**Background**

We rent inspection equipment to grid operators. Their outdoor substations are still checked on foot. We need a wheeled inspection robot that patrols a taught route alone, stops at set points, and records thermal images, zoomed pictures and sound. Rental units are worked hard by crews who don't know them, and our depot has little time between hires.

**Goals**

- Look all round, and from 25° below level to 80° above it, from at least 750 mm above the ground at every angle.
- Return to a stored view within 0.2°.
- Drive at 1 m/s or more, and climb, descend and hold on 15° ramps.
- Run for 6 hours on a charge, at a mean draw of 200 W from a 24 V supply.
- Slow down for people on the route, and stop when touched.
- Let the depot change the battery or a wheel drive without taking off the bodywork.

**Constraints**

- 100 robots a year. Build cost at most €20,000 without the cameras; tooling at most €60,000 in all.
- At most 650 mm wide, for site gates, and able to turn round on a path 1.5 m wide.
- At most 100 kg, so that two people can winch it into a van.
- Outdoor use from -15 to +50 °C, in rain and spray, to IP44.
- It carries our zoom camera and our 640 x 480 thermal camera, about 0.6 kg each.
- It charges unattended at our existing docks. These take three flat, upright contacts at a pitch of 27 mm, centred 298 mm above the ground, and deliver 15 A. Nothing may stick out for them on patrol.

**Design reasoning**

**Ramp, path and gate**

The ramp sizes the drive. At the 100 kg limit, a 15° slope pulls back with 254 N. On wheels of 157.5 mm radius that is 20 N m at each of two driven wheels.

The 1.5 m path decides how it steers. Four fixed wheels would have to scrub sideways. With 90 kg, a wheelbase of 495 mm and a friction of 0.8 the scrub moment is about 175 N m, or 27 N m at every wheel, from four drives. A steered axle can't turn on the spot. So two large front wheels steer by their difference in speed, and two bought swivel castors trail. The robot turns about the middle of its axle, and the rear bumper's corner sweeps a radius of 665 mm.

Each wheel has a 200 W servo motor of 0.64 N m with a 25:1 planetary reducer, then a chain of 13 to 21 teeth: 0.64 x 25 x 21/13 x 0.9 = 23 N m. At 3,000 rpm the robot does 1.2 m/s. The spring brake of 0.5 N m holds 20 N m at the wheel, before friction helps.

I would rather have no chain, but the gear motors are 220 mm long and only 284 mm lies between their flanges. In line with the axle they would collide. The chain lets one sit 108 mm behind the axle and the other 108 mm ahead of it. At the peak torque of 46 N m the chain pulls 46/0.032 = 1.4 kN, within the reducer's 1.5 kN.

The axle runs in a 6004 and a 6005 bearing, in a milled aluminium case that hangs from the frame. If the drive wheels carry the whole robot, each takes 441 N, 33 mm outside the start of the hub's keyway, and a skid at a friction of 0.8 adds 353 N sideways at the ground. Together that is 70 N m, or about 110 MPa in the grooved 20 mm shaft. At 100 kg, doubled for the notch, it is 245 MPa; stainless 420 yields at about 345 even when soft, and plain rolling gives a fifth. The wheels are sand-cast A356, since 200 a year don't pay for a die. Their solid tyres can't puncture on hire, and a screwed inner flange lets the depot change them.

**Keeping the weight low and the tail down**

The frame is a bent 4.76 mm aluminium floor with welded 25.4 mm square tube. Frame, guards and bumpers come to about 13 kg. The same sections in steel would add 25 kg and break the 100 kg limit; thinner steel would rust from inside.

The battery is a 25.6 V, 50 Ah lithium iron phosphate pack of 13 kg. It lies on the floor 258 mm behind the axle, because hard braking tries to lift the tail. I estimate that this happens at 25 N m a wheel, so the drivers brake with 23 at most.

**Looking up from an axis that locks**

A fork round the head would have to clear 440 mm over the lamp and microphone pods. Instead two arms reach down from the head to a shaft through the pedestal's top. The tilt axis is at 815 mm and the cameras look out 141 mm above it. The price is an unbalanced head. I reckon 8.5 kg at 140 mm above the axis, so looking straight up takes 8.5 x 9.81 x 0.14 = 11.7 N m.

A servo with a precision reducer and a brake would do it, but the cost aim points to a NEMA 17 stepper, a 3:1 belt and a 50:1 worm: 0.26 x 3 x 50 x 0.35, or about 13.5 N m, at 24°/s. The worm's 4.1° lead locks it when friction is above 0.07; greased bronze has about 0.1 at rest, so it has no brake, but creep when shaken is to be tested. Pan needs less, about 8.5 x 9.81 x 0.172 x sin 15° = 3.7 N m on a ramp with the head looking up, but I use the same unit there (9.5 N m at 40°/s), which saves a second set of parts. Tooth play of 0.06 mm on a 37.6 mm radius is 0.09°. Absolute encoders read both output shafts, so belt and worm errors drop out.

The pedestal turns on two 30 x 42 x 7 bearings, 59 mm apart, round a fixed hollow spindle. A 200 N shove at camera height puts 48 N m on them, and about 920 N on the upper one. A turned stand takes this through the bodywork to the deck plate, so the shell never moves the cameras. A small gear motor wipes the zoom camera's window.

**A skin for 100 a year**

The shell is 866 mm long. An injection mould of that size would use up the tooling budget, and a hand-laid laminate costs labour on every robot. I rotomould it in PA6 with an even 4.5 mm wall and 1.2° of draft. Front panel, doors, plinth cap and sun hood are vacuum-formed ABS. Pedestal and head housings are sand-cast; most other metal parts are laser-cut, bent or turned.

Over 40 K the PA6 grows about 1.2 mm more than the frame between the pedestal and the tail. So four pillars round the pedestal locate the shell, and its other fixing holes leave 2 mm all round. But PA6 also swells by about 0.7% from dry to damp, here 3.5 mm, which they don't cover: wider holes or a plastic that takes up less water must be worked out.

**Docks, bumpers and people**

Fixed contacts would have to stand out behind the bumper and take every knock. A small electric actuator pushes three brass blades out by 100 mm with 150 N. Drawn in, they end 10 mm inside the rear bumper's face; out, they reach 90 mm past it. Even drawn in they would stand 32 mm out of the bare tail, so a surround of that depth is bonded round the hatch and takes them in. The robot can't drive until they are home.

Both bumpers slide 8 mm and trip microswitches that block only that direction. Hit at one corner, the rear bar gives 4 + 4 x 177/80 = 13 mm at a castor's outer edge. So the castors pivot 495 mm behind the axle, where their wheels trail 13 mm inside the bumper's face; 20 mm further back they would reach 7 mm past it. A push on top of the front hoop acts 96 mm above the guide pins. Guides 92 mm long keep sliding up to a friction of 92/(2 x 96) = 0.48. At 0.15 m/s on the level the brakes need up to 3.9 mm of the stroke, so that is the speed near obstacles. The rest must cover the switch's travel and the drivers' delay, which is to be tested. Six ultrasonic rangers look ahead, two of them level and four 37° upward. A laser scanner in a rear tower finds the robot's place on the route and sees astern.

**Leads, assembly and the depot**

The stop button opens a contactor that feeds every drive, and also takes off the drivers' torque. A 12-way slip ring in the spindle carries power and Ethernet to the pedestal, so pan is endless. The head's lead runs through the hollow tilt shaft.

The frame is welded first; then come bumpers, floor electronics, drives, castors, charging slide and electronics tray. The shell is lowered over these, followed by battery, wheels, tower, pedestal and head. After that it stays on. The battery lifts out by two handles through the left door, the electronics leave by the front panel, and a drive slides out through its wheel well.

**Against the brief**

The changes called for below aren't in the model yet, and hold up its release.

- View: met for range, endless pan and -30 to +90° of tilt. Missed straight astern, where the tower hides what lies more than about 7° below level; the robot must turn round. Will that do for the buyer? The hood passes the tower by an estimated 9 mm, to be checked.
- Camera height: met, 861 mm at the lowest tilt.
- Cameras: weight met; both are in the 8.5 kg that the tilt drive lifts, at 11.7 N m of its 13.5. The buyer must confirm the sizes I drew.
- Stored view within 0.2°: to be tested; tooth play takes 0.09°, and the robot's heading error, still to be worked out, adds to it.
- Speed: met, 1.2 m/s.
- Ramps: torque met, 20 N m needed at 100 kg and about 2 more for rolling, at 3% of the weight, against 23 steady and 46 peak. Grip on a wet ramp is to be tested. Downhill at 100 kg the drivers slow it by only (2 x 23/0.1575 - 254)/100 = 0.38 m/s², so from full speed it would need 1.2²/(2 x 0.38) = 1.9 m to stop. On the spring brakes alone it would need up to 2.3 m even at 90 kg. So the controller holds it to 0.4 m/s downhill, a third of full speed, which cuts these to a ninth: 0.21 and 0.26 m. The tail also lifts sooner on that slope, at 25 x cos 15° = 24 N m a wheel; so thin a margin over 23 is to be tested. Ballast low over the castors must widen it; how much has to be worked out within 100 kg. At that weight the spring brakes' 20 N m would only just hold the robot on the slope and hardly stop it, so they must be stronger too, and the ballast must hold the tail down against them as well.
- Six hours: met only when new and warm, 1,280 Wh / 200 W = 6.4 h. It drops below 6 h once the pack has lost 6%, by age or by cold. It needs a 60 Ah pack, 1,536 / 200 = 7.7 h, which may lose 22%. Age and -15 °C together can take more, so heating on patrol has to be worked out, and so has the pack's way through the door.
- Slowing and stopping for people: missed at the flanks, where nothing watches and a push trips nothing. Ahead, only the rangers slow it, and the bumper can't stop it from full speed, nor on a 15° descent even from 0.15 m/s, which takes 30 mm at 100 kg. A safety-rated outdoor laser scanner in the nose must stop it short of people; its place by the hoop and front panel has to be worked out. Pressure-sensitive edges must line the flanks, clear of doors and wheels; their fixing and leads have to be worked out. The front bumper must also be widened by 42 mm a side to cover the tyres. Downhill it passes obstacles at 0.05 m/s, which takes 30/9 = 3.3 mm.
- Depot access: met for the 50 Ah battery, open for the 60 Ah one. A drive comes out with the shell on, but reaching its frame and tensioner screws from above, through door and front panel, is to be tested.
- Width: met, 570 mm; the flank edges may add 40 mm a side at most. A head that looks sideways and up reaches about 320 mm from the centreline, so it parks forward for gates.
- Turning: met, a 1,330 mm circle.
- Mass: 90 kg estimated, to be weighed. The 60 Ah pack adds about 13 x 10/50 = 2.6 kg, which leaves some 7 kg for scanner, edges and ballast.
- IP44: to be tested for head and pedestal; missed for the base, whose cooling air leaves by an open gap under the skirt. That gap and those round the chain cases must be closed, the air must leave by a splash-proof filter, whose place and size have to be worked out, and the cooling be tested.
- Temperature: the joints allow for 40 K either way, but not for the shell's swelling, which needs wider holes or another plastic; the rest is to be tested. This kind of cell doesn't tolerate charging below 0 °C. So the pack refuses charge there, and the dock first feeds a 100 W heater inside it. From -15 to +5 °C it needs about 13 kg x 1 kJ/(kg K) x 20 K = 260 kJ, or 43 minutes before losses. On a ramp in such cold the brake chopper, rated for 5 s, takes all the braking power, which is to be tested. At 0.4 m/s, 100 W uses up its 450 W x 5 s in 9 m, so longer ramps need a larger resistor.
- Dock: pitch and height met, 27 and 298 mm; the 20 A charge fuse carries its 15 A; alignment to be tested. Nothing sticks out for them on patrol: the surround takes in the blades, and it too ends 10 mm inside the bumper's face.
- Cost: not costed, and the nose scanner, flank edges and 60 Ah pack will add to it. The rotomoulded shell, formed covers, sand castings and shared stepper-and-worm units serve it. Build and tooling must still be added up against €20,000 and €60,000.

design.py (build123d, millimetres) builds the pieces and their assembly, and ends with product, the parts list, where each made piece names the folder of its shop programs. Its other words: bodies: what moves as one, the first standing still; joins: how the copies of a body hold; joints: a tree, each at 0 in the pose drawn; stops: copies that meet at the end of a range; couples: gears, screws, belts and cables; followers: pushed along until they touch; rolls: how it runs on the floor; springs: their two ends; cables: drawn only; order: each copy with the way it comes from, and how far; show: about six seconds of the product at work; along: threaded on before the wire is fixed; yearly: how many are made in a year; spec: the ratings, loads, sizes and flows of such a product; drives: what moves each axis; tools: tool points with their payload. Part 1 of 5:

FILE: design.py
"""Substation inspection robot: two driven wheels, two castors, and a pan-tilt head with a zoom and a thermal camera."""
import functools
import math

from build123d import *


# The robot faces -y, its left is +x, and the drive axle lies over the origin.
# ---------------------------------------------------------------- stock and threads
T19, T30, T48, T64, T79, T95, T127, T159 = 1.9, 3.04, 4.76, 6.35, 7.94, 9.53, 12.7, 15.88  # sheet and plate as sold
TUBE, TUBE_WALL = 25.4, 3.175
PITCH = {3: 0.5, 4: 0.7, 5: 0.8, 6: 1, 8: 1.25}
TAP_DRILL = {3: 2.5, 4: 3.3, 5: 4.2, 6: 5, 8: 6.8}
CLEAR = {3: 3.4, 4: 4.5, 5: 5.5, 6: 6.6, 8: 9}
SINK = {3: (6.5, 3.3), 4: (8, 4.4), 5: (10, 5.4), 6: (11, 6.8)}  # counterbores for cap screws
CLINCH = {4: (5.4, 7.9, 2), 6: (8.7, 11, 4)}  # self-clinching nuts: hole, body, height
RIVET_NUT = {5: (7, 10, 1, 14.5, 5.5), 6: (9, 13, 1.5, 16.5, 6.5)}  # blind rivet nuts: hole, head, its thickness, length under it, thread
WASHER = {3: (3.2, 7, 0.5), 4: (4.3, 9, 0.8), 10: (10.5, 20, 2), 20: (21, 37, 3)}  # ISO 7089: bore, outside, thickness
LARGE_WASHER, THICK_WASHER = (5.3, 15, 1), (5.3, 15, 2)  # ISO 7093 and DIN 7349, M5
GASKET, SQUEEZED = 1, 0.85
FOAM, FOAM_SQUEEZED, TAPE = 3, 2, 2  # soft sponge rubber; acrylic foam tape, which lets aluminium and plastic grow apart
TIGHT, SNUG, GLUE = 0.02, 0.008, 0.04  # a bore under a bearing; a shaft over it; play of a glued ring
SLIP, DOWEL_IN = 0.01, 6  # each bearing has one ring pressed, and the other slides with this play; a short dowel stands so deep in each piece
CAP_GRIP = 0.09  # by which a pressed cap is over its bore
EDGE_BREAK = 0.3  # on cut edges that a hand meets, where the piece isn't tumbled

# ---------------------------------------------------------------- axes and pose
AXLE_Z, WHEEL_X = 157.5, 255
CASTOR_X, CASTOR_Y, CASTOR_H, CASTOR_D, CASTOR_TRAIL = 158, 495, 187, 160, 35
PAN_Y, TILT_Y, TILT_Z, TOWER_Y = 80, 112, 815, 409
PAN, TILT, SWIVEL = 3, 19, -28

# ---------------------------------------------------------------- body shell
WALL, DRAFT, EDGE_R = 4.5, 1.2, 20  # rotomoulded in a hollow tool: the sides lean in by its draft
HALF, SKIRT_Z, TAIL_SKIRT_Z, DECK_Z = 221, 165, 190, 568
NOSE_Y, KNEE_Z, KNEE_R, SLOPE, BROW_R = -282, 302, 150, 37, 35
TAIL_Y, TAIL_Z, TAIL_R, SHOULDER_Y, SHOULDER_R = 584, 345, 30, 312, 60
HUMP_W, HUMP_Y, HUMP_Z, HUMP_R = 368, 556, 541, 30
ARCH_R, ARCH_X, ARCH_CORNER, WELL_R, BLEND_R = 182, 276, 24, 170, 10
PLINTH_W, PLINTH_L, PLINTH_Z = 226, 292, 596
CONE_FLARE = (0.55, 0.4, 2.3)  # outward for each mm down: sides, front, rear
BAND_H, CAP_Z, CAP_R, CAP_WALL = 8, 633, 22, 3
BEAD_H = 3.5  # of the band, which the cap presses flat
SEAM, PANEL_GAP = 1, 1.5
PANEL_W, PANEL_Z0, PANEL_Z1, PANEL_R = 344, 236, 532, 3.5
PANEL_SCREW_X, PANEL_SCREW_UP, PANEL_SCREW_TURN = 157, 266, 4  # up the slope from the knee; degrees round the knee
COVER_HOLE = 6  # the M4 screws of panel and doors have room for 40 K either way, under their washers
RANGER_X, RANGER_UP, RANGER_D = 124, (72, 246), 22
PANEL_GRIP, DOOR_GRIP, GRIP_DEEP = (0, 458, 106, 22), (204, 469, 118, 26), 12  # middle, length, height
DOOR = [(88, 542), (304, 542), (558, 334), (558, 240), (270, 240), (88, 400)]
DOOR_SCREWS = [(106, 520), (300, 520), (542, 325), (542, 262), (285, 262), (106, 412)]
VENT_Y, VENT_Z, VENT_D, VENT_SLOTS, VENT_PITCH, VENT_W = -5, 441, 116, 11, 10, 4.5
DIMPLE_X, DIMPLE_Z, DIMPLE_D = 178, 200, 38
BADGE_Y, BADGE_Z, BADGE = -222, 250, (52, 100, 3)
LAMP_X, LAMP_Y, LAMP_Z, LAMP_D, LAMP_STUD_Y, LAMP_GASKET = 157, -70, 574, 54, -52, 3
WHIP_X, WHIP_Y, STUB_Y, STUB_Z = 154, 419, -222, 310
STOP_X, STOP_Z = 55, 455  # stop button and main switch, with the brake release between them, on the back of the hump
HATCH_W, HATCH_Z0, HATCH_Z1, HATCH_R = 96, 232, 316, 10  # way out for the charging slide
PILLARS = [(x, PAN_Y + y) for x in (-50, 50) for y in (-80, 80)]  # they locate the shell
FLOAT = 4  # by which its other fixing holes are over their screws, for the scatter of frame and moulding and for heat
MAST_BOLTS = [(x, TOWER_Y + y) for x in (-55, 55) for y in (28, 78)]
MAST_SLEEVE = (6.4, 16, 10)  # bore, outside, length: the mast stands on four, metal to metal with the deck plate
MAST_WAY = (0, TOWER_Y + 53, 30)  # cable hole under the tower
MAST_LEADS = {"bridge": (0, 8.5, 5), "scanner link": (5, -7, 5), "scanner": (-5, -7, 3), "left whip": (8.5, 2, 3), "right whip": (-8.5, 2, 3)}  # in its bush: x, y, diameter
FAN_PITCH, LINER_WINDOW, LINER_Z, LINER_INSET = 82.5, 88, 220.5, 16  # a drive slides out under the liner's edge
SHELL_PAD, DOOR_SEAL = (340, 18, 3), (11, 27)  # length, height, thickness; from and to so far inside the door's opening
DOOR_WAY = [(120, 508), (314, 508), (524, 336), (524, 280), (255, 280), (120, 398)]  # the battery passes here; it leaves the gasket a seat all round
# Outlines that follow the knee: half the width, how far up the slope, how far down the nose
PANEL_WAY, PANEL_FRAME, PANEL_TAPE = (146, 267, 2), (194, 306, 36), ((192, 304, 34), (173, 290, 19))  # tray, drivers and contactor pass here
PANEL_SEAL = ((164, 279, 14), (150, 267, 2))  # outside it, a gutter runs round to the lower seam
RIB_T, RIB_H, RIB_X, RIB_UP, RIB_FOOT = 5, 36, 143, 264, 4  # ribs behind the panel: their outer faces, and their ends over the nose

# ---------------------------------------------------------------- frame
FLOOR_Z, FLOOR_HALF, FLOOR_FRONT, RISER_Y, FLOOR_BACK, FLOOR_BEND = 129, 208, -266, 355, 575, 6
NOTCH_X, NOTCH_Y = 126, 158
BELLY_SCREWS = [(x, end * y) for x, y in ((117, 80), (190, 166)) for end in (-1, 1)]
RAIL_X, RAIL_FRONT, RAIL_BACK = 196, -228, 545
CROSS_YS, TAIL_YS, HANGER_YS = (-160, 110), (400, 505), (-215, 200)
FRONT_POST_X, REAR_POST_X = 150, 105
CASE_BOLT_YS, PAD_Y = (35, 120), 80
CASTOR_HOLES = (60, 80)
STAND_D, STAND_BORE, STAND_PCD = 104, 60, 86
SEAT_D, SEAT_H, SEAT_PILOT, CAP_PIN = 135, 14, 3, 60
BATTERY, BATTERY_Y, TIE_X = (330, 150, 140), 258, 174
HANDLE_X, HANDLE_L, HANDLE_H, HANDLE_D = 75, 120, 48, 12  # the battery's two handles
BATTERY_SOCKETS, BATTERY_SOCKET_Y, BATTERY_SOCKET_H = {"plus": -120, "data": -60, "charge": 60, "minus": 120}, -55, 12
MOUNT_X, MOUNT_H = 100, 20
BOARD, BOARD_AT, BOARD_HOLES, BOARD_T = (150, 90), (-42, -108), (140, 80), 1.6
BASE_PLUGS = {  # where each lead plugs into the board
    **{name: (x, -36) for name, x in (("ranger 1", -58), ("ranger 2", -44), ("ranger 3", -30), ("ranger 4", -16), ("bumper 1", -4.5), ("bumper 2", 4.5), ("right driver", 19.5), ("left driver", 41), ("computer", 58.5))},
    **{name: (x, 36) for name, x in (("supply", -55), ("contactor", -42), ("fan", -31), ("bumper 4", -21), ("actuator", -9.5), ("scanner", 2), ("pedestal", 15.5), ("stop", 31), ("bumper 3", 42.5), ("beacon", 52))},
    "ranger 5": (-58, -25), "ranger 6": (-44, -25), "drive rail": (62, 20), "release": (62, 0), "battery": (62, -20),
}
BOXES = {  # bought cases on a foot plate: length, width, height, and where they stand (x, y, turn)
    "Servo driver": ((100, 76, 34), [(-62, -185, 0), (62, -185, 0)]),
    "Converter": ((96, 70, 35), [(62, 0, 0)]),
    "Contactor": ((48, 44, 56), [(-45, 0, 90)]),
    "Brake chopper": ((140, 30, 30), [(0, -246, 0)]),
    "Branch fuse": ((56, 26, 30), [(-92, 0, 90)]),
    "Main fuse": ((56, 26, 30), [(-45, 107, 0)]),
    "Logic fuse": ((56, 26, 30), [(45, 107, 0)]),
    "Charge fuse": ((56, 26, 30), [(140, 440, 0)]),
    "Computer": ((200, 130, 60), [(0, 20, 0)]),
    "Ethernet switch": ((78, 64, 28), [(82, -108, 90)]),
    "Wireless bridge": ((64, 110, 30), []),
    "Video server": ((60, 70, 30), []),
}
ON_FLOOR, ON_TRAY = ("Servo driver", "Brake chopper", "Converter", "Contactor", "Branch fuse"), ("Computer", "Ethernet switch", "Main fuse", "Logic fuse")
EAR, EAR_T, SOCKET_H = 9, 3.5, 6

# ---------------------------------------------------------------- bumpers
BUMPER_Y, BUMPER_W, BUMPER_D, BUMPER_H, BUMPER_RETURN = -315, 486, 22, 31, 72
FRONT_BUMPER_Z, REAR_BUMPER_Z = 132, 182
HOOP_W, HOOP_H, HOOP_BAR, HOOP_TOP = 294, 83, 20, 14
GUIDE_X, FRONT_GUIDE_X, GUIDE_H, GUIDE_GAP, BUMP = 80, 156, 11, 28, 8
BLOCK_W, BLOCK_H, BLOCK_L, BLOCK_SCREW_X, GUIDE_BORE = 40, 22, {"front": 92, "rear": 22}, 14.5, 10.2
BLOCK_RISE, GUIDE_WALLS, GUIDE_WINDOW = {"front": 10, "rear": 0}, (6, 8), 16  # the front pins lie 96 under the hoop's top: they slide up to a friction of 0.48
PLUG_D, PLUG_L, PLUG_NOTCH, PLUG_SCREW = 16, 15, (5.2, 1), 10  # each front pin ends in a plug, which a set screw holds in the bar by a notch
SWITCH, SWITCH_PITCH, SWITCH_HINGE = (19.8, 10.2, 6.4), 9.5, (-8.6, 7.6)  # subminiature microswitch
SWITCH_PRESSED, SWITCH_SET = 14.4, 1  # the roller over the holes: free at 16.8, it switches at 14.8 and stops at 14; slots set it
SPRING_D, SPRING_WIRE, SPRING_L, KEY_WAY = 15, 1.3, GUIDE_GAP - WASHER[10][2], 11  # spring and stop sleeve bear on a steel washer

# ---------------------------------------------------------------- wheel drives
TYRE_W, RIM_R, RIM_INNER, RIM_W, SPOKES = 60, 114, 99, 48, 5
RIM_SEAT, RIM_WEB, RIM_FLANGE, RIM_PCD, RIM_SCREWS = 101.5, 90, 4, 192, 10  # ETRTO 57-203; the inner flange screws on
TYRE_SQUEEZE = 2  # by which each flange presses into the tyre's foot: 3 kN, which holds 200 N m in the wet
HUB_R, HUB_BACK, HUB_FRONT, HUB_RECESS, HUB_FLOOR, AXLE_END = 42, -37, 20, 70, 12, 20
CASE_X, CASE_T, CHAIN_ROOM, CHAIN_W = 150, 57, 35, 8.65
AXLE_SHIM, AXLE_FLOAT = (20.1, 26, 0.5), 0.1  # behind the inner bearing; its gauge, 0.2 to 0.8, is picked by measuring case, lid and axle, to leave this end float
CHAIN_PITCH, CHAIN_LINKS, WHEEL_TEETH, MOTOR_TEETH, CHAIN_C, CHAIN_RISE = 9.525, 40, 21, 13, 108.7, 6.4  # greased 06B chain, its upper run level
ROLLER, TOOTH_W, SPROCKET_L = 6.35, 5.3, 20  # 06B
SHOE_AT, SHOE_L, SHOE_H, SHOE_SOCKET = (54, 36.2), 24, 12, 7  # the tensioner: 18 of travel take up 1.6 per cent of wear
CASE_SCREWS = [(-40, -34), (-40, 50), (52, -38), (143, -12), (143, 50)]
CASE_DOWELS = [(-22, 51), (84, -31.5)]
REDUCER_D, REDUCER_PILOT, REDUCER_PCD, REDUCER_SHAFT = 70, (52, 5), 62, (16, 36)  # 70 mm planetary reducer
REDUCER_FLOOR = 8  # it is sunk in the lid, so that the chain pulls inside the middle of its shaft

# ---------------------------------------------------------------- charging slide
SLIDE_X, SLIDE_STROKE, SLIDE_RAIL, SLIDE_RAIL_Y, CARRIAGE_Y, CARRIAGE_H = 34, 100, 170, 477, 415, 16
ROD_BACK_Y, ROD_FRONT_Y, CARRIER_END = 352, 546, 571
BLADE_XS, BLADE_Z, BLADE_PLATE_T, CARRIER_SCREW_Z = (-27, 0, 27), 298, 12, 264  # 12 of insulation lie between the terminals' washers, and from them to the carrier
BLADE_W, BLADE_GROOVE, BLADE_SLEEVE, HATCH_GAP, HATCH_WIPE = 20, 2, 10, 4, 2.4  # the gap and the seal's squeeze both take the 2 by which the shell may be off
HATCH_SEAL = (11, 8)  # its lap on the wall, and its thickness
BLADE_END, SURROUND = CARRIER_END + BLADE_PLATE_T + 30, (4, 12)  # the blades' ends when drawn in; the surround's wall, and its foot's lap on the tail
DRAWER_L, DRAWER_WALL = SLIDE_STROKE + 5, 2.5  # the blade plate's skirt

# ---------------------------------------------------------------- tower
TOWER_W, TOWER_D, TOWER_TOP_D, FOOT_H, TOWER_H, TOWER_CAP_H = 180, 102, 130, 25, 336, 18
BULGE_Z, SCAN_Z, SCAN_R = (164, 187), 291, 29
TOWER_FRONT_SCREWS, TOWER_SIDE_SCREWS, TOWER_BACK_SCREWS = (72, (201, 320)), (19, (219, 298)), (91, (73, 127))
SCANNER_Z, SCANNER_SCREWS, BRIDGE_Z = 173, (38, (190, 250)), 100
SCANNER, SILL_T, SILL_FALL, DRAIN_X = (102, 103, 88), 6, 3, 76
MAST_LEG, GUSSET_X, GUSSET = 34, 65, (82, 110)

# ---------------------------------------------------------------- pedestal; y from the pan axis, z from its floor
PED_Z, PED_HALF, PED_FRONT, PED_BACK, PED_H, PED_LEAN, PED_WALL, PED_FLOOR = 692, 89, -54.5, 88, 178, 21, 5, 10
COVER_W, COVER_L, COVER_H, COVER_FLANGE, COVER_WALL = 178, 189, 43, 7, 4
COVER_SCREWS = [(x, v) for x in (-77, 77) for v in (15, 172)]
PED_FLANGE = 14  # behind the opening; the cover's threads stay blind in it
NECK_D, NECK_PCD = 56, 38
FLOOR_SCREWS = [(-62, -36), (62, -36), (-62, 81.5), (0, 82), (62, 81.5)]
FLOOR_DOWELS, BREATHER = [(-75, -38), (75, -38)], [(-68, y) for y in (0, 10, 20)]
PED_BOARD, PED_BOARD_HOLES, PED_BOARD_V, PED_BOARD_W = (116, 70), (106, 60), 110, 30
PED_PLUGS = {"head": (-38, -27), "pan motor": (-20, -27), "slip ring": (0, -27), "tilt reader": (20, -27), "tilt motor": (38, -27), "pan reader": (-38, -16)}
MODULE, GEAR_TEETH, GEAR_W, GEAR_HUB, WORM_D, WORM_L, WORM_C, BACKLASH = 1.5, 50, 14, 19, 20.8, 30, 48, 0.06  # 0.09 degrees at the head
WORM_HELIX = 4.14
CHEEK_GAP, CHEEK_H, CHEEK_FOOT, CHEEK_TIE, CHEEK_TOP = 50, 91, 7.5, (15, 53), 11
BIG_PULLEY, SMALL_PULLEY, BELT_C, BELT_SET, NEMA = 60, 20, 52.45, 0.75, 31  # GT2 belt of 94 teeth, NEMA 17
TILT_GEAR_X, SHAFT_D, SHAFT_PCD, CAP_PCD, HUB_PCD = 59, 30, 21, 52, 60
SHIM, WORM_SHIM, BOSS_X, CAP_T = 0.46, 0.2, 74, 6.5
PAN_SHIM = (30.1, 35, 0.5)  # on the pan's spacer; its gauge is picked at fitting, to match the hub's shoulders
PAN_RING, PAN_RING_Z, TILT_RING, TILT_RING_X = (25, 54, 6), 96, (34, 40, 6), -74  # bore, outside, width, and where it starts
READER_X, READER_GAP, READER_PITCH, READER_DEEP = 76, 0.3, 16, 23

# ---------------------------------------------------------------- head; y back from its face, z up from its underside
FACE_Y, HEAD_Z, HEAD_HALF, HEAD_H, HEAD_MID, HEAD_L, HEAD_LEAN, HEAD_WALL, FACE_T = -40, 902, 136, 135, 53, 284, 7, 4, 8
HEAD_SIDE, FACE_R = 4, 6  # degrees by which the sides lean in, above and below the widest line; the face's round edge
EYE_X, EYE_Z, EYE_D, SPY_Z, SPY_D, WIPER_Z = 60.5, 54, 58, 84, 35, 25
VISOR_W, VISOR_Z0, VISOR_Z1 = 206, 13, 120
ARM_X, ARM_YS, ARM_DROP, SADDLE_SCREWS, ARM_SCREW_YS = 98, (92, 200), 199, (72, (110, 182)), (108, 184)
SADDLE_WINDOW = (150, 88)
WEIGHT_Y, WEIGHT_ZS = 167, (-143, -183)
CABLE_COVER_T, CABLE_SCREW_Z, HEAD_WAY = 19, -52, (-118, 132)
POD_X, POD_Y, POD_D, POD_L, POD_MOUTH, POD_PCD, BEZEL_T = 180, 92, 80, 122, 46, 62, 8
POD_SCREW_YS, POD_SCREW_LEAN, POD_WAY_Y = (130, 170), 35, 150  # the screws come from below, so many degrees off plumb
BRACKET_SCREW_YS, BRACKET_SCREW_X, BRACKET_SCREW_Z = (114, 186), 141, 24
HOOD_GAP, HOOD_T, HOOD_Z, HOOD_FRONT, HOOD_BACK, HOOD_SCREW_Z, HOOD_SCREW_YS = 6, 3, 88, -45, 309, 96, (57, 272)
HOOD_CORNER = 294  # its rear corners pass the tower at every pan and tilt
VENT_ROW = (110, 44, 7, 6)  # under each front corner: x, middle, holes, pitch
BACK_SCREWS = [(-120, 14), (120, 14), (-114, 109), (114, 109), (0, 125)]
SLED_SCREWS, CAMERA_SCREW_YS = [(x, 30) for x in (-84, -40, 40, 84)] + [(x, 170) for x in (-50, 50)], (60, 140)
WIPER_SCREWS, SPY_SCREWS, UNIT_FLANGE = [(-19, 40), (19, 40)], [(-23, SPY_Z), (23, SPY_Z)], 3.6  # they go in from the open back
WIPER_LIFT, WIPER_PRESS = 3.5, 0.4  # the arm over the glass, and the lip into it
SERVER_X, SERVER_Y = 34.5, 225


def sin(degrees):
    return math.sin(math.radians(degrees))


def cos(degrees):
    return math.cos(math.radians(degrees))


def tan(degrees):
    return math.tan(math.radians(degrees))


UP = (Align.CENTER, Align.CENTER, Align.MIN)
DOWN = (Align.CENTER, Align.CENTER, Align.MAX)


def facing(point, way, x=None):
    """A place at the point whose z axis runs that way."""
    return Location(Plane(point, x_dir=x, z_dir=way))


def outline(*corners):
    """A flat shape through corners (x, y) or (x, y, radius)."""
    with BuildSketch(mode=Mode.PRIVATE) as shape:
        with BuildLine():
            Polyline(*[c[:2] for c in corners], close=True)
        make_face()
        for x, y, radius in (c for c in corners if len(c) > 2 and c[2]):
            fillet(shape.vertices().sort_by_distance((x, y))[0], radius)
    face = shape.face()
    return Sketch([face if face.normal_at().Z > 0 else -face])


def oval(width, length, back=None):
    """An ellipse along y; its rear half may be longer."""
    with BuildSketch(mode=Mode.PRIVATE) as shape:
        with BuildLine():
            EllipticalCenterArc((0, 0), width / 2, (back or length) / 2, start_angle=0, arc_size=180)
            EllipticalCenterArc((0, 0), width / 2, length / 2, start_angle=180, arc_size=180)
        make_face()
    return shape.sketch


def drilled(diameter, depth):
    """A plain hole down from each of the current places."""
    Cylinder(diameter / 2, depth, align=DOWN, mode=Mode.SUBTRACT)


def tapped(size, depth):
    """A blind thread down from each of the current places, with the drill three pitches deeper."""
    drilled(size, depth)
    drilled(TAP_DRILL[size], depth + 3 * PITCH[size])


def sunk(size, depth):
    """A counterbored clearance hole for a cap screw."""
    drilled(CLEAR[size], depth)
    drilled(*SINK[size])


def countersunk(size, depth):
    """A clearance hole for a countersunk screw, ISO 10642."""
    drilled(CLEAR[size], depth)
    Cone(CLEAR[size] / 2, 1.12 * size, 1.12 * size - CLEAR[size] / 2, align=DOWN, mode=Mode.SUBTRACT)


def turned(*corners):
    """A body of revolution about z through corners (radius, z), or (radius, z, fillet)."""
    with BuildPart(mode=Mode.PRIVATE) as body:
        with BuildSketch(Plane.XZ):
            add(outline(*corners))
        revolve(axis=Axis.Z)
    return body.part


def circle_of(diameter, count=4, start=45):
    return [(diameter / 2 * cos(start + 360 * k / count), diameter / 2 * sin(start + 360 * k / count)) for k in range(count)]


def grid(along, across, middle=(0, 0)):
    return [(middle[0] + x * along / 2, middle[1] + y * across / 2) for x in (-1, 1) for y in (-1, 1)]


def level(points, z, down=False):
    """Places at height z, facing up or down."""
    return [Location((x, y, z), (180 * down, 0, 0)) for x, y in points]


def angle_section(foot, leg, thick, radius):
    """A sheet bent once: its outer corner at the origin, the foot along +x and the leg along +y."""
    return outline((0, 0, radius + thick), (foot, 0), (foot, thick), (thick, thick, radius), (thick, leg), (0, leg))


def channel_section(width, leg, thick, radius):
    """A sheet bent twice: its back on the x axis, both legs along +y."""
    outer, inner = width / 2, width / 2 - thick
    return outline((-outer, 0, radius + thick), (outer, 0, radius + thick), (outer, leg), (inner, leg), (inner, thick, radius), (-inner, thick, radius), (-inner, leg), (-outer, leg))


# ================================================================ body shell and what sits in it
TAIL_TOP = CASTOR_H + T48
RAIL_Z = TAIL_TOP + TUBE
RAIL_MID, RAIL_TOP = RAIL_Z + TUBE / 2, RAIL_Z + TUBE
KNEE_Y = NOSE_Y + (KNEE_Z - SKIRT_Z) * tan(DRAFT)
BROW_Y = KNEE_Y + (DECK_Z - KNEE_Z) * tan(SLOPE)
FRONT = Plane((0, KNEE_Y, KNEE_Z), x_dir=(1, 0, 0), z_dir=(0, -cos(SLOPE), sin(SLOPE)))  # the sloping front, seen from outside
TOOL_Z = SKIRT_Z - 7  # the moulding's floor, which is cut off


def side_x(z, half=HALF):
    return half - (z - SKIRT_Z) * tan(DRAFT)


def side_view(inset):
    corners = [(side_x(TAIL_Z, TAIL_Y), TAIL_Z, TAIL_R), (SHOULDER_Y, DECK_Z, SHOULDER_R), (BROW_Y, DECK_Z, BROW_R), (KNEE_Y, KNEE_Z, KNEE_R)]
    with BuildSketch(mode=Mode.PRIVATE) as view:
        add(outline((-side_x(0, -NOSE_Y), 0), (side_x(0, TAIL_Y), 0), *corners))
        if inset:
            offset(amount=-inset)
    return view.sketch


def front_view(half):
    return outline(*[(side * side_x(z, half), z) for side, z in ((-1, TOOL_Z), (1, TOOL_Z), (1, 700), (-1, 700))])


@functools.cache
def hull(inset=0):
    """The body as one solid: its outside, or with an inset the room inside."""
    with BuildPart(mode=Mode.PRIVATE) as arches:
        with Locations(Location((0, 0, AXLE_Z), (0, 90, 0))):
            Cylinder(ARCH_R - inset, 2 * ARCH_X + 20)
        with BuildSketch(Plane.XZ):
            add(front_view(ARCH_X - inset))
        extrude(amount=ARCH_R + 10, both=True, mode=Mode.INTERSECT)
        fillet([e for e in arches.edges() if e.geom_type != GeomType.LINE], 8 if inset else 11.8)
    with BuildPart(mode=Mode.PRIVATE) as hump:
        with BuildSketch(Plane.XY.offset(SHOULDER_Y)):
            with Locations((0, HUMP_Y - 150)):
                RectangleRounded(HUMP_W - 2 * inset, 300 - 2 * inset, HUMP_R - inset)
        extrude(amount=HUMP_Z - SHOULDER_Y - inset, taper=DRAFT)
        fillet(hump.edges().group_by(Axis.Z)[-1], 16 - inset)
    with BuildPart(mode=Mode.PRIVATE) as cone:
        for drop in (66, inset):
            with BuildSketch(Plane((0, PAN_Y, PLINTH_Z - drop))):
                add(oval(*(size + 8 + 2 * (drop * flare - inset * math.hypot(1, flare)) for size, flare in zip((PLINTH_W, PLINTH_L, PLINTH_L), CONE_FLARE))))
        loft(ruled=True)
        fillet(cone.edges().group_by(Axis.Z)[-1], 8.5 if inset else 11.5)
    with BuildPart(mode=Mode.PRIVATE) as body:
        with BuildSketch(Plane.YZ):
            add(side_view(inset))
        extrude(amount=HALF + 10, both=True)
        with BuildSketch(Plane.XZ):
            add(front_view(HALF - inset))
        extrude(amount=700, both=True, mode=Mode.INTERSECT)
        fillet([e for f in body.faces() if abs(f.normal_at().X) > 0.99 for e in f.edges() if e.center().Z > TOOL_Z + 1], EDGE_R - inset)
        for piece, blend in ((arches, BLEND_R), (hump, 6), (cone, 6)):
            add(piece.part)
            fillet([e for e in body.edges(Select.NEW) if e.bounding_box().max.Z > TOOL_Z + 1], blend + inset)
    return body.part


def side_plane(side=1, inset=0):
    """The left or right wall, with y and z as on the robot and its third axis toward +x."""
    return Plane((side * side_x(0), 0, 0), x_dir=(0, 1, 0), z_dir=(cos(DRAFT), 0, side * sin(DRAFT))).offset(-side * inset)


PADS = [(y, (RAIL_MID + (side_x(RAIL_MID) - RAIL_X - TUBE / 2) * tan(DRAFT)) / cos(DRAFT)) for y in (-PAD_Y, PAD_Y)]  # on the wall, in line with the rail


def door_shape(gap=0):
    with BuildSketch(mode=Mode.PRIVATE) as shape:
        add(outline(*[(*corner, radius) for corner, radius in zip(DOOR, (16, 40, 20, 12, 12, 20))]))
        if gap:
            offset(amount=-gap)
    return shape.sketch


def panel_opening():
    return outline(*[(x * PANEL_W / 2, z, PANEL_R) for x, z in ((-1, PANEL_Z0), (1, PANEL_Z0), (1, PANEL_Z1), (-1, PANEL_Z1))])


def vent_slots():
    """Middle height and length of each slot of a round vent."""
    rises = [(k - (VENT_SLOTS - 1) / 2) * VENT_PITCH for k in range(VENT_SLOTS)]
    return [(VENT_Z + rise, round(2 * math.sqrt((VENT_D / 2) ** 2 - rise ** 2))) for rise in rises]


def arch_corner(side):
    """What is trimmed off an arch's lower outer corner, seen from the front."""
    with BuildSketch(mode=Mode.PRIVATE) as shape:
        with BuildLine():
            ends = [(side * (ARCH_X - ARCH_CORNER), SKIRT_Z), (side * ARCH_X, SKIRT_Z + ARCH_CORNER)]
            RadiusArc(*ends, -side * ARCH_CORNER)
            Polyline(ends[1], (side * (ARCH_X + 2), ends[1][1]), (side * (ARCH_X + 2), TOOL_Z), (ends[0][0], TOOL_Z), ends[0])
        make_face()
    return shape.sketch


HUMP_BACK = Plane((0, HUMP_Y - (STOP_Z - SHOULDER_Y) * tan(DRAFT), STOP_Z), x_dir=(-1, 0, 0), z_dir=(0, cos(DRAFT), sin(DRAFT)))
HUMP_SWITCHES = {"Stop button": -STOP_X, "Brake release": 0, "Main switch": STOP_X}
HATCH_Z = (HATCH_Z0 + HATCH_Z1) / 2
HATCH = Plane((0, side_x(HATCH_Z, TAIL_Y), HATCH_Z), x_dir=(-1, 0, 0), z_dir=(0, cos(DRAFT), sin(DRAFT)))
LOW_RANGERS = [facing((x, NOSE_Y + 2, DIMPLE_Z), (0, -1, 0)) for x in (-DIMPLE_X, DIMPLE_X)]  # in the dimples, looking level
STUB_AT = side_plane(-1).location * Location((STUB_Y, STUB_Z), (0, 180, 0))


def hatch_shape(gap=0):
    with BuildSketch(mode=Mode.PRIVATE) as shape:
        RectangleRounded(HATCH_W - 2 * gap, HATCH_Z1 - HATCH_Z0 - 2 * gap, HATCH_R - gap)
    return shape.sketch


def make_body_shell():
    """It stays on for all service: tray and floor boxes leave by the front panel, the battery by the left door, the drives by the wheel wells."""
    with BuildPart() as shell:
        add(hull())
        add(hull(WALL), mode=Mode.SUBTRACT)
        split(bisect_by=Plane.XY.offset(SKIRT_Z))
        with Locations((0, ARCH_R - 22, TAIL_SKIRT_Z)):  # the tail is raised over the castors
            Box(700, 600, 50, align=(Align.CENTER, Align.MIN, Align.MAX), mode=Mode.SUBTRACT)
        with BuildSketch(Plane.XZ.offset(-BROW_Y)):
            add(panel_opening())
        extrude(amount=250, mode=Mode.SUBTRACT)
        for side in (1, -1):
            with BuildSketch(Plane.YZ.offset(side * (HALF - 20))):
                add(door_shape())
                for z, length in vent_slots():
                    with Locations((VENT_Y, z)):
                        SlotOverall(length, VENT_W)
                with Locations((0, AXLE_Z)):
                    Circle(WELL_R)
            extrude(amount=side * 100, mode=Mode.SUBTRACT)
            with BuildSketch(Plane.XZ.offset(WELL_R - 10)):
                add(arch_corner(side))
            extrude(amount=30, mode=Mode.SUBTRACT)
        with BuildSketch(Plane.XZ.offset(-NOSE_Y - 2)):
            with Locations((-DIMPLE_X, DIMPLE_Z), (DIMPLE_X, DIMPLE_Z)):
                Circle(DIMPLE_D / 2)
        extrude(amount=5, mode=Mode.SUBTRACT)
        with Locations(*LOW_RANGERS):
            Hole(RANGER_D / 2, 10)
        with BuildSketch(Plane.XZ.offset(-TAIL_Y - 2)):  # hatch, and notches for the bumper's springs
            with Locations((0, HATCH_Z)):
                add(hatch_shape())
            with Locations((-GUIDE_X, TAIL_SKIRT_Z), (GUIDE_X, TAIL_SKIRT_Z)):
                SlotOverall(50, 22, rotation=90)
        extrude(amount=12, mode=Mode.SUBTRACT)
        with Locations((0, PAN_Y, PLINTH_Z)):
            Hole(STAND_D / 2 + 2, 10)
        with Locations(*[(x, y, PLINTH_Z) for x, y in PILLARS]):
            Hole(CLEAR[5] / 2, 10)
        for spots, size in ((MAST_BOLTS, MAST_SLEEVE[1] + FLOAT), ([MAST_WAY[:2]], MAST_WAY[2]), ([(-WHIP_X, WHIP_Y), (WHIP_X, WHIP_Y)], 13)):
            with Locations(*[(x, y, HUMP_Z) for x, y in spots]):
                Hole(size / 2, 10)
        with Locations((LAMP_X, LAMP_STUD_Y, DECK_Z)):
            Hole(13 / 2, 10)
        with Locations(*[HUMP_BACK.location * Location((x, 0)) for x in HUMP_SWITCHES.values()]):
            Hole(22.5 / 2, 10)
        with Locations(STUB_AT):
            Hole(6.5 / 2, 10)
    return shell.part


def grip(length, height, inset):
    """The hollow of a finger grip, down from z = 0; with an inset, its back in a sheet of that thickness."""
    with BuildPart(mode=Mode.PRIVATE) as hollow:
        with BuildSketch(Plane.XY.offset(30)):
            RectangleRounded(length + 8 + 2 * inset, height + 8 + 2 * inset, 10 + inset)
        extrude(amount=-30 - GRIP_DEEP - inset, taper=8)
        fillet(hollow.edges().group_by(Axis.Z)[0], 2 + inset)
    return hollow.part


def knee_place(x, turn):
    """On the front's outside, so many degrees up round the knee."""
    reach = KNEE_R * tan((SLOPE - DRAFT) / 2)
    centre = Vector(x, KNEE_Y - reach * sin(DRAFT) + KNEE_R * cos(DRAFT), KNEE_Z - reach * cos(DRAFT) - KNEE_R * sin(DRAFT))
    way = Vector(0, -cos(turn), sin(turn))
    return facing(centre + way * KNEE_R, way, (1, 0, 0))


PANEL_SCREWS = [place for x in (-PANEL_SCREW_X, PANEL_SCREW_X) for place in (FRONT.location * Location((x, PANEL_SCREW_UP)), knee_place(x, PANEL_SCREW_TURN))]
RANGERS = [FRONT.location * Location((x, up)) for x in (-RANGER_X, RANGER_X) for up in RANGER_UP]


def front_skin(inset):
    """All that lies behind the front at that depth, with the grip sunk in it."""
    with BuildPart(mode=Mode.PRIVATE) as skin:
        with BuildSketch(Plane.YZ):
            add(side_view(inset))
        extrude(amount=PANEL_W / 2 + 30, both=True)
        with Locations(FRONT.location * Location((PANEL_GRIP[0], (PANEL_GRIP[1] - KNEE_Z) / cos(SLOPE)))):
            add(grip(PANEL_GRIP[2], PANEL_GRIP[3] / cos(SLOPE), inset), mode=Mode.SUBTRACT)
        fillet(skin.edges(Select.NEW), WALL + 1.5 - inset)
    return skin.part


def make_front_panel():
    with BuildPart() as panel:
        add(front_skin(0))
        add(front_skin(WALL), mode=Mode.SUBTRACT)
        with Locations((0, 0, PANEL_Z0 + PANEL_GAP)):
            Box(PANEL_W - 2 * PANEL_GAP, 400, 400, align=(Align.CENTER, Align.MAX, Align.MIN), mode=Mode.INTERSECT)
        split(bisect_by=Plane(FRONT.from_local_coords((0, (PANEL_Z1 - PANEL_GAP - KNEE_Z) / cos(SLOPE))), z_dir=-FRONT.y_dir))
        with Locations(*PANEL_SCREWS):
            Hole(COVER_HOLE / 2, 8)
        with Locations(*RANGERS):
            Hole(RANGER_D / 2, 8)
    return panel.part


def nose_band(inset, thick, half, top, bottom):
    """A layer that follows the knee; it ends so far up the slope and down the nose."""
    with BuildPart(mode=Mode.PRIVATE) as band:
        with BuildSketch(Plane.YZ):
            add(side_view(inset))
            add(side_view(inset + thick), mode=Mode.SUBTRACT)
        extrude(amount=half, both=True)
        nose = Plane(knee_place(0, DRAFT))
        for plane, up, way in ((FRONT, top, -1), (nose, -bottom, 1)):
            split(bisect_by=Plane(plane.from_local_coords((0, up)), z_dir=plane.y_dir * way))
        split(bisect_by=Plane.XZ)
    return band.part


def nose_strip(inset, thick, outside, window):
    with BuildPart(mode=Mode.PRIVATE) as strip:
        add(nose_band(inset, thick, *outside))
        add(nose_band(inset - 1, thick + 2, *window), mode=Mode.SUBTRACT)
    return strip.part


def make_panel_tape():
    """Bonds the panel frame to the shell, and seals between them.."""
    return nose_strip(WALL, TAPE, *PANEL_TAPE)


def make_panel_frame():
    """Taped inside the nose."""
    with BuildPart() as frame:
        add(nose_strip(WALL + TAPE, T30, PANEL_FRAME, PANEL_WAY))
        with Locations(*PANEL_SCREWS):
            Hole(CLINCH[4][0] / 2, 12)
    return frame.part


def make_panel_gasket():
    """The panel squeezes it by a third at the screws, and by a quarter half way between them.."""
    with BuildPart() as gasket:
        add(nose_strip(WALL + TAPE - FOAM, FOAM, *PANEL_SEAL))
        with Locations(*PANEL_SCREWS):
            Hole(CLEAR[5] / 2, 12)
    return gasket.part


def make_top_rib():
    """Cemented on edge behind the panel, between its upper screws: it presses the gasket all along.."""
    with BuildPart() as rib:
        with BuildSketch():
            add(outline((-RIB_X, 0), (RIB_X, 0), (RIB_X, RIB_H, 3), (-RIB_X, RIB_H, 3)))
        extrude(amount=RIB_T)
    return rib.part


def make_side_rib():
    """Two do the same down the panel's sides, round the knee."""
    reach = KNEE_R * tan((SLOPE - DRAFT) / 2)
    foot, face, back = DRAFT + math.degrees(RIB_FOOT / KNEE_R), WALL, WALL + RIB_H
    knee = lambda turn, depth: tuple((knee_place(0, turn) * Pos(0, 0, -depth)).position)[1:]
    slope = lambda up, depth: tuple(FRONT.from_local_coords((0, up, -depth)))[1:]
    with BuildPart() as rib:
        with BuildSketch():
            with BuildLine():
                for depth in (face, back):
                    ThreePointArc(knee(foot, depth), knee(SLOPE / 2, depth), slope(reach, depth))
                Polyline(slope(reach, face), slope(RIB_UP - RIB_T, face), slope(RIB_UP - RIB_T, back), slope(reach, back))
                Line(knee(foot, face), knee(foot, back))
            make_face()
        extrude(amount=RIB_T, dir=(0, 0, 1))
    return rib.part


def door_skin(inset, side=1):
    """All that lies behind a door's face at that depth."""
    with BuildPart(mode=Mode.PRIVATE) as skin:
        with Locations((side * 323, 391, -inset)):
            Box(560, 390, 40, align=DOWN)
        with Locations((side * DOOR_GRIP[0], DOOR_GRIP[1])):
            add(grip(*DOOR_GRIP[2:], inset), mode=Mode.SUBTRACT)
        fillet(skin.edges(Select.NEW), WALL + 1.5 - inset)
    return skin.part


def make_left_door():
    with BuildPart() as door:
        add(door_skin(0))
        add(door_skin(WALL), mode=Mode.SUBTRACT)
        with BuildSketch():
            add(door_shape(SEAM))
        extrude(amount=30, both=True, mode=Mode.INTERSECT)
        with Locations(*DOOR_SCREWS):
            Hole(COVER_HOLE / 2)
    return door.part


def make_right_door():
    with BuildPart() as door:
        add(mirror(make_left_door(), Plane.YZ, mode=Mode.PRIVATE))
    return door.part


def door_way():
    return outline(*[(*corner, 12) for corner in DOOR_WAY])


def make_door_gasket():
    """The door squeezes it by a third.."""
    with BuildPart() as gasket:
        with BuildSketch():
            add(door_shape(DOOR_SEAL[0]))
            add(door_shape(DOOR_SEAL[1]), mode=Mode.SUBTRACT)
            add(door_way(), mode=Mode.SUBTRACT)
        extrude(amount=FOAM)
        with Locations(*DOOR_SCREWS):
            Hole(CLEAR[4] / 2)
    return gasket.part


def liner_shape(inset=0):
    with BuildSketch(mode=Mode.PRIVATE) as shape:
        add(side_view(LINER_INSET + inset))
        with Locations((inset - ARCH_R - 10, LINER_Z + inset)):
            Rectangle(900, 500, align=(Align.MIN, Align.MIN), mode=Mode.INTERSECT)
    return shape.sketch


def make_liner_tape():
    """Bonds a liner to the wall: 40 K shear it by half its thickness at the ends.."""
    with BuildPart() as tape:
        with BuildSketch():
            add(liner_shape(1))
            add(door_shape(), mode=Mode.SUBTRACT)
            with Locations((VENT_Y, VENT_Z)):
                Circle(VENT_D / 2 + 6, mode=Mode.SUBTRACT)
            with Locations((0, AXLE_Z)):
                Circle(ARCH_R + BLEND_R, mode=Mode.SUBTRACT)
        extrude(amount=TAPE)
    return tape.part


def make_side_liner():
    """Taped inside each wall: the door's rebate, the wheel well's back, and the seat of fan or loudspeaker.."""
    with BuildPart() as liner:
        with BuildSketch():
            add(liner_shape())
            add(door_way(), mode=Mode.SUBTRACT)
            with Locations((VENT_Y, VENT_Z)):
                Circle(LINER_WINDOW / 2, mode=Mode.SUBTRACT)
        extrude(amount=T19)
        for spots, size in ((DOOR_SCREWS, CLINCH[4][0]), (grid(FAN_PITCH, FAN_PITCH, (VENT_Y, VENT_Z)), 4), (PADS, 5 + FLOAT)):
            with Locations(*spots):
                Hole(size / 2)
    return liner.part


def make_shell_pad():
    """Rubber between liner and rail, which also keeps the wheel's spray out.."""
    with BuildPart() as pad:
        Box(*SHELL_PAD, align=UP)
        with Locations((-PAD_Y, 0), (PAD_Y, 0)):
            Hole(RIVET_NUT[5][1] / 2 + 1)
    return pad.part


def make_hatch_seal():
    """Bonded inside the tail."""
    with BuildPart() as seal:
        with BuildSketch():
            add(hatch_shape(-HATCH_SEAL[0]))
            add(hatch_shape(HATCH_GAP + HATCH_WIPE), mode=Mode.SUBTRACT)
        extrude(amount=HATCH_SEAL[1])
    return seal.part


def make_hatch_surround():
    """Bonded to the tail outside, round the hatch: it takes in the blades when they are drawn in."""
    with BuildPart() as surround:
        for end, wall in zip((BLADE_END, TAIL_Y + 2), SURROUND):
            with BuildSketch(Plane.XZ.offset(-end)):
                with Locations((0, HATCH_Z)):
                    add(hatch_shape(-wall))
                    add(hatch_shape(), mode=Mode.SUBTRACT)
            extrude(amount=end - TAIL_Y + 10)
        split(bisect_by=HATCH)
        with Locations((0, TAIL_Y + 8, HATCH_Z0)):  # drain
            Box(40, 8, 12, mode=Mode.SUBTRACT)
    return surround.part


def make_side_plate():
    with BuildPart() as plate:
        with BuildSketch():
            RectangleRounded(*BADGE[:2], 4)
        extrude(amount=BADGE[2])
    return plate.part


def make_lamp_seat():
    """A level seat for the beacon on the brow."""
    with BuildPart() as seat:
        Cylinder(LAMP_D / 2, 50, align=DOWN)
        with BuildSketch(Plane.YZ):
            with Locations((-LAMP_Y, -LAMP_Z)):
                add(side_view(0))
        extrude(amount=LAMP_D, both=True, mode=Mode.SUBTRACT)
        with Locations((0, LAMP_STUD_Y - LAMP_Y)):
            Hole(13 / 2)
    return seat.part


def make_beacon_gasket():
    with BuildPart() as gasket:
        Cylinder(LAMP_D / 2 - 0.5, LAMP_GASKET, align=UP)
        with Locations((0, LAMP_STUD_Y - LAMP_Y)):
            Hole(12 / 2)
    return gasket.part


def cap_body(inset):
    height = CAP_Z - PLINTH_Z - BAND_H
    with BuildPart(mode=Mode.PRIVATE) as body:
        for z in (-6, height - inset):
            with BuildSketch(Plane.XY.offset(z)):
                add(oval(*(size - 2 - 2 * inset - 2 * z * tan(5) for size in (PLINTH_W, PLINTH_L))))
        loft(ruled=True)
        fillet(body.edges().group_by(Axis.Z)[-1], CAP_R - inset)
    return body.part


def make_plinth_cap():
    with BuildPart() as cap:
        add(cap_body(0))
        add(cap_body(CAP_WALL), mode=Mode.SUBTRACT)
        split(bisect_by=Plane.XY)
        Hole(STAND_D / 2 + 0.5)
        with Locations((0, CAP_PIN)):  # for the pin that keeps it from turning
            Hole(CLEAR[4] / 2)
    return cap.part


def seal_core(proud=0):
    """The shell's cone, on which the seal and its tab lie."""
    with BuildPart(mode=Mode.PRIVATE) as cone:
        for drop in (30, 0):
            with BuildSketch(Plane.XY.offset(-drop)):
                add(oval(*(size + 8.4 + 2 * proud + 2 * drop * flare for size, flare in zip((PLINTH_W, PLINTH_L), CONE_FLARE))))
        loft(ruled=True)
    return cone.part


def make_plinth_seal():
    """The sponge rubber ring between shell and cap, with its pull tab in front."""
    with BuildPart(mode=Mode.PRIVATE) as tab:
        add(seal_core(3.8))
        add(seal_core(), mode=Mode.SUBTRACT)
        with BuildSketch(Plane.XZ):
            add(outline((-17, 0), (0, -27, 6), (17, 0)))
        extrude(amount=PLINTH_L, mode=Mode.INTERSECT)
    with BuildPart() as seal:
        with BuildSketch():
            add(oval(PLINTH_W + 2, PLINTH_L + 2))
            add(oval(PLINTH_W - 20, PLINTH_L - 20), mode=Mode.SUBTRACT)
        extrude(amount=BAND_H + BEAD_H)
        with BuildSketch(Plane.XY.offset(BAND_H)):
            add(oval(PLINTH_W + 10, PLINTH_L + 10))
            add(oval(PLINTH_W - 3.5, PLINTH_L - 3.5), mode=Mode.SUBTRACT)
        extrude(amount=BEAD_H, mode=Mode.SUBTRACT)
        with BuildSketch(Plane.YZ):
            front = -PLINTH_L / 2
            add(outline((front + 4, 0), (front - 7, 0), (front - 5.5, 3), (front + 1, BAND_H - 1), (front + 4, BAND_H - 1)))
        extrude(amount=17.5, both=True)
        add(tab.part)
    return seal.part


# ================================================================ frame
DECK_TOP = HUMP_Z - WALL
DECK_UNDER = DECK_TOP - T64
FRAME_HALF = RAIL_X + TUBE / 2
GUARD_TOP = RAIL_Z + 2.5  # the guards lap the rails, under the liners
REAR_BUMPER_Y = FLOOR_BACK - 2 + GUIDE_GAP + BUMPER_D
BUMPERS = {  # its place, the level from which its guides are drawn, and their distance from the middle
    "front": (Location((0, BUMPER_Y, FRONT_BUMPER_Z)), FLOOR_Z + BLOCK_RISE["front"], FRONT_GUIDE_X),
    "rear": (Location((0, REAR_BUMPER_Y, REAR_BUMPER_Z), (0, 0, 180)), TAIL_TOP, GUIDE_X),
}
CASTOR_BOLTS = [spot for x in (-CASTOR_X, CASTOR_X) for spot in grid(*CASTOR_HOLES, (x, CASTOR_Y))]
SLIDE_SCREWS = [(x, y) for x in (-SLIDE_X, SLIDE_X) for y in TAIL_YS]
MOUNTS = [(x, y) for x in (-MOUNT_X, MOUNT_X) for y in CROSS_YS]


def ears(box):
    """The screws of the bought cases of that name, where they stand."""
    (length, *_), spots = BOXES[box]
    return [(x + end * (length + EAR) / 2 * cos(turn), y + end * (length + EAR) / 2 * sin(turn)) for x, y, turn in spots for end in (-1, 1)]


def guide_places(end):
    """The guide blocks of a bumper; y runs inward from the face that looks at it."""
    frame, floor, spacing = BUMPERS[end]
    return [frame * Location((x, BUMPER_D + GUIDE_GAP, floor - frame.position.Z)) for x in (-spacing, spacing)]


def guide_screws(end):
    """The first two hold the switch's bracket as well."""
    return [(-BLOCK_SCREW_X, BLOCK_L[end] - 16.5), (-BLOCK_SCREW_X, BLOCK_L[end] - 5.5), (BLOCK_SCREW_X, 11)] + [(-BLOCK_SCREW_X, 11)] * (end == "front")


def make_floor_pan():
    """Floor, riser and raised tail in one sheet."""
    under, outer = FLOOR_Z - T48, FLOOR_BEND + T48
    with BuildPart() as pan:
        with BuildSketch(Plane.YZ):
            add(outline((FLOOR_FRONT, under), (RISER_Y + T48, under, outer), (RISER_Y + T48, CASTOR_H, FLOOR_BEND), (FLOOR_BACK, CASTOR_H),
                        (FLOOR_BACK, TAIL_TOP), (RISER_Y, TAIL_TOP, outer), (RISER_Y, FLOOR_Z, FLOOR_BEND), (FLOOR_FRONT, FLOOR_Z)))
        extrude(amount=FLOOR_HALF, both=True)
        fillet([e for e in pan.edges().filter_by(Axis.Z) if e.length < 5], 12)
        with BuildSketch(Plane.XY.offset(under)):  # the chain cases hang through these
            with Locations((-NOTCH_X - 50, 0), (NOTCH_X + 50, 0)):
                RectangleRounded(100, 2 * NOTCH_Y, 6)
        extrude(amount=T48, mode=Mode.SUBTRACT)
        with Locations(*CASTOR_BOLTS):  # for clinch studs
            Hole(8 / 2)
        with Locations(*[block * Location(spot) for end in BUMPERS for block in guide_places(end) for spot in guide_screws(end)]):
            Hole(4 / 2)
        with Locations(*[spot for box in (*ON_FLOOR, "Charge fuse") for spot in ears(box)], *[(side * x, y) for side in (-1, 1) for x, y in BELLY_SCREWS]):
            Hole(4 / 2)
        with Locations((-TIE_X, BATTERY_Y), (TIE_X, BATTERY_Y)):
            Hole(CLINCH[6][0] / 2)
    return pan.part


def tube(length):
    """Square tube along z, about its middle."""
    with BuildPart(mode=Mode.PRIVATE) as piece:
        Box(TUBE, TUBE, length)
        Box(TUBE - 2 * TUBE_WALL, TUBE - 2 * TUBE_WALL, length, mode=Mode.SUBTRACT)
    return piece.part


def make_side_rail():
    """Its z runs from the nose to the tail, its y up; it serves either side. The drive's bolts pass the upper wall and clamp the lower."""
    middle = (RAIL_FRONT + RAIL_BACK) / 2
    with BuildPart() as rail:
        add(tube(RAIL_BACK - RAIL_FRONT))
        with Locations(*[facing((0, TUBE / 2, end * y - middle), (0, 1, 0)) for y in CASE_BOLT_YS for end in (-1, 1)]):
            drilled(CLEAR[8], TUBE)
            drilled(14, TUBE / 2)
        with Locations(*[facing((0, 0, y - middle), (1, 0, 0)) for y in (-PAD_Y, PAD_Y)]):
            Hole(RIVET_NUT[5][0] / 2)
    return rail.part


def cross_piece(length, spacing, size):
    with BuildPart(mode=Mode.PRIVATE) as piece:
        add(tube(length))
        with Locations(*[facing((0, TUBE / 2, x), (0, 1, 0)) for x in (-spacing, spacing)]):
            drilled(size, 6)
    return piece.part


def make_cross_tube():
    return cross_piece(2 * RAIL_X - TUBE, MOUNT_X, RIVET_NUT[6][0])


def make_tail_tube():
    with BuildPart() as piece:
        add(cross_piece(2 * RAIL_X + TUBE, SLIDE_X, RIVET_NUT[5][0]))
        with Locations(*[facing((0, GUIDE_H - TUBE / 2, x), (1, 0, 0)) for x in (-GUIDE_X, GUIDE_X)]):  # for the key to the rear bumper's screws
            Hole(KEY_WAY / 2)
    return piece.part


def make_hanger():
    return tube(RAIL_Z - FLOOR_Z)


def make_front_post():
    return tube(DECK_UNDER - RAIL_TOP)


def make_rear_post():
    return tube(DECK_UNDER - RAIL_Z)

def make_splash_guard():
    """Shuts the frame's side behind a drive wheel; its x and y are the robot's y and z."""
    with BuildPart() as guard:
        with BuildSketch():
            add(outline((NOTCH_Y, FLOOR_Z - T48, 4), (RISER_Y + T48, FLOOR_Z - T48, 11), (RISER_Y + T48, GUARD_TOP, 2), (NOTCH_Y, GUARD_TOP, 2)))
        extrude(amount=T19)
    return guard.part


def make_nose_guard():
    """Shuts the frame's front, up behind the shell's skirt; the bumper's springs pass through it, and the low rangers drop into its notches."""
    with BuildPart() as guard:
        with BuildSketch(Plane((0, FLOOR_FRONT - T19, FLOOR_Z - T48))):
            add(channel_section(2 * (FRAME_HALF + T19), T19 - FLOOR_FRONT - NOTCH_Y, T19, 6))
        extrude(amount=GUARD_TOP - FLOOR_Z + T48)
        with Locations(*[block * facing((0, 0, GUIDE_H), (0, 1, 0)) for block in guide_places("front")]):
            Hole(WASHER[10][1] / 2 + 1, 6)
        with BuildSketch(Plane.XZ.offset(-FLOOR_FRONT)):
            with Locations((-DIMPLE_X, GUARD_TOP), (DIMPLE_X, GUARD_TOP)):
                SlotCenterToCenter(2 * (GUARD_TOP - DIMPLE_Z), RANGER_D + 6, rotation=90)
        extrude(amount=T19, mode=Mode.SUBTRACT)
    return guard.part


COVER_DROP = 13  # a drive's cover is let down so far, clear of the case, and then drawn off over the axle


def make_drive_cover():
    """Shuts the notch in the floor, and the frame's side round a chain case; drawn for the left, turned round for the right."""
    under, inner = FLOOR_Z - T48 - T19, NOTCH_X - 18
    with BuildPart() as cover:
        with BuildSketch(Plane((FRAME_HALF + T19, 0, under), x_dir=(-1, 0, 0), z_dir=(0, 1, 0))):
            add(angle_section(FRAME_HALF + T19 - inner, GUARD_TOP - under, T19, 2))
        extrude(amount=NOTCH_Y - 0.5, both=True)
        with BuildSketch(Plane.XY.offset(under)):  # laps over the ends of the notch
            with Locations((inner, 0)):
                RectangleRounded(FRAME_HALF - 7 - inner, 2 * NOTCH_Y + 32, 5, align=(Align.MIN, Align.CENTER))
        extrude(amount=T19)
        with BuildSketch(Plane.YZ.offset(NOTCH_X + 1.5)):  # the case hangs through, and the axle comes out
            right = [(112, under - 1), (112, FLOOR_Z + 1), (15, FLOOR_Z + 1, 4), (15, AXLE_Z + 15 + COVER_DROP, 14)]
            add(outline(*right, *[(max(-c[0], -52), *c[1:]) for c in reversed(right)]))
        extrude(amount=100, mode=Mode.SUBTRACT)
        with Locations(*level(BELLY_SCREWS, under + T19)):
            drilled(CLEAR[4], T19)
    return cover.part


def make_deck_plate():
    right = [(70, -15, 12), (168, 80, 12), (168, 140, 12), (126, 200, 12), (126, TOWER_Y + 33, 12), (75, TOWER_Y + 90, 12)]
    with BuildPart() as deck:
        with BuildSketch():
            add(outline(*right, *[(-x, y, r) for x, y, r in reversed(right)]))
            with Locations((0, 280)):
                RectangleRounded(170, 170, 20, mode=Mode.SUBTRACT)
        extrude(amount=T64)
        with Locations((0, PAN_Y)):
            Hole(40 / 2)
            with Locations(*circle_of(STAND_PCD, start=0)):
                Hole(CLEAR[8] / 2)
        with Locations(*PILLARS):
            Hole(5 / 2)
        with Locations(*MAST_BOLTS):
            Hole(6 / 2)
        with Locations(MAST_WAY[:2]):
            Hole(MAST_WAY[2] / 2)
    return deck.part


def stand_blank():
    height, outer, inner = CAP_Z - DECK_TOP, STAND_D / 2, STAND_BORE / 2
    return turned((inner + 1, 0), (outer - 1, 0), (outer, 1), (outer, height - 1), (outer - 1, height), (inner + 1, height), (inner, height - 1), (inner, 1))


def make_stand():
    """Carries the pedestal through the shell, down to the deck plate."""
    with BuildPart() as stand:
        add(stand_blank())
        with Locations(*level(circle_of(STAND_PCD), CAP_Z - DECK_TOP), *level(circle_of(STAND_PCD, start=0), 0, True)):
            tapped(8, 18)
        with Locations((0, STAND_PCD / 2, CAP_Z - DECK_TOP)):
            drilled(4 + TIGHT, DOWEL_IN + 1)
    return stand.part


def make_battery_tray():
    with BuildPart() as tray:
        with BuildSketch(Plane.YZ):
            add(channel_section(BATTERY[1] + 2 * T19 + 4, 25, T19, 2))
        extrude(amount=TIE_X + 7, both=True)
        with Locations((-TIE_X, 0), (TIE_X, 0)):
            Hole(CLEAR[6] / 2)
    return tray.part


def make_battery_bar():
    """Drops over the battery's handles."""
    with BuildPart() as bar:
        with BuildSketch():
            RectangleRounded(2 * TIE_X + 20, 56, 6)
            with Locations((-HANDLE_X, 0), (HANDLE_X, 0)):
                SlotOverall(HANDLE_L + 4, HANDLE_D + 4, mode=Mode.SUBTRACT)
        extrude(amount=T64)
        with Locations((-TIE_X, 0), (TIE_X, 0)):
            Hole(CLEAR[6] / 2)
    return bar.part


def make_electronics_tray():
    with BuildPart() as tray:
        with BuildSketch():
            with Locations((0, sum(CROSS_YS) / 2)):
                RectangleRounded(250, CROSS_YS[1] - CROSS_YS[0] + 30, 10)
        extrude(amount=T48)
        with Locations(*MOUNTS):
            Hole(CLEAR[6] / 2)
        with Locations(*[spot for box in ON_TRAY for spot in ears(box)]):
            Hole(4 / 2)
        with Locations(*grid(*BOARD_HOLES, BOARD_AT)):
            Hole(3 / 2)
    return tray.part


def bare_board(size, holes):
    with BuildPart(mode=Mode.PRIVATE) as board:
        Box(*size, BOARD_T, align=UP)
        with Locations(*grid(*holes)):
            Hole(3.2 / 2)
    return board.part


def make_base_board():
    return bare_board(BOARD, BOARD_HOLES)


# ================================================================ bumpers; y runs inward from the face, z up from the underside
HOOP_FOOT_X = (HOOP_W - HOOP_BAR) / 2
NOSE_PLATE_SCREWS = [(x, z) for x in (-HOOP_FOOT_X, HOOP_FOOT_X) for z in (26, 62)]


def bumper_plan():
    half, inner = BUMPER_W / 2, BUMPER_W / 2 - 19
    right = [(half, 0, 14), (half, BUMPER_RETURN, 5), (inner, BUMPER_RETURN, 5), (inner, BUMPER_D, 10)]
    return outline(*right, *[(-x, y, r) for x, y, r in reversed(right)])


def bumper_bar():
    with BuildPart(mode=Mode.PRIVATE) as bar:
        with BuildSketch():
            add(bumper_plan())
        extrude(amount=BUMPER_H)
        fillet(bar.edges().group_by(Axis.Z)[-1], 3)
        chamfer(bar.edges().group_by(Axis.Z)[0], EDGE_BREAK)
    return bar.part


def pin_seats(end):
    """Where the pins meet the bar; their x points down."""
    frame, floor, spacing = BUMPERS[end]
    return [facing((x, BUMPER_D, floor + GUIDE_H - frame.position.Z), (0, 1, 0), (0, 0, -1)) for x in (-spacing, spacing)]


PLUG_FLAT = PLUG_D / 2 - PLUG_NOTCH[1]
PLUG_SCREWS = [place * facing((PLUG_FLAT + PLUG_SCREW, 0, -PLUG_L / 2), (1, 0, 0)) for place in pin_seats("front")]
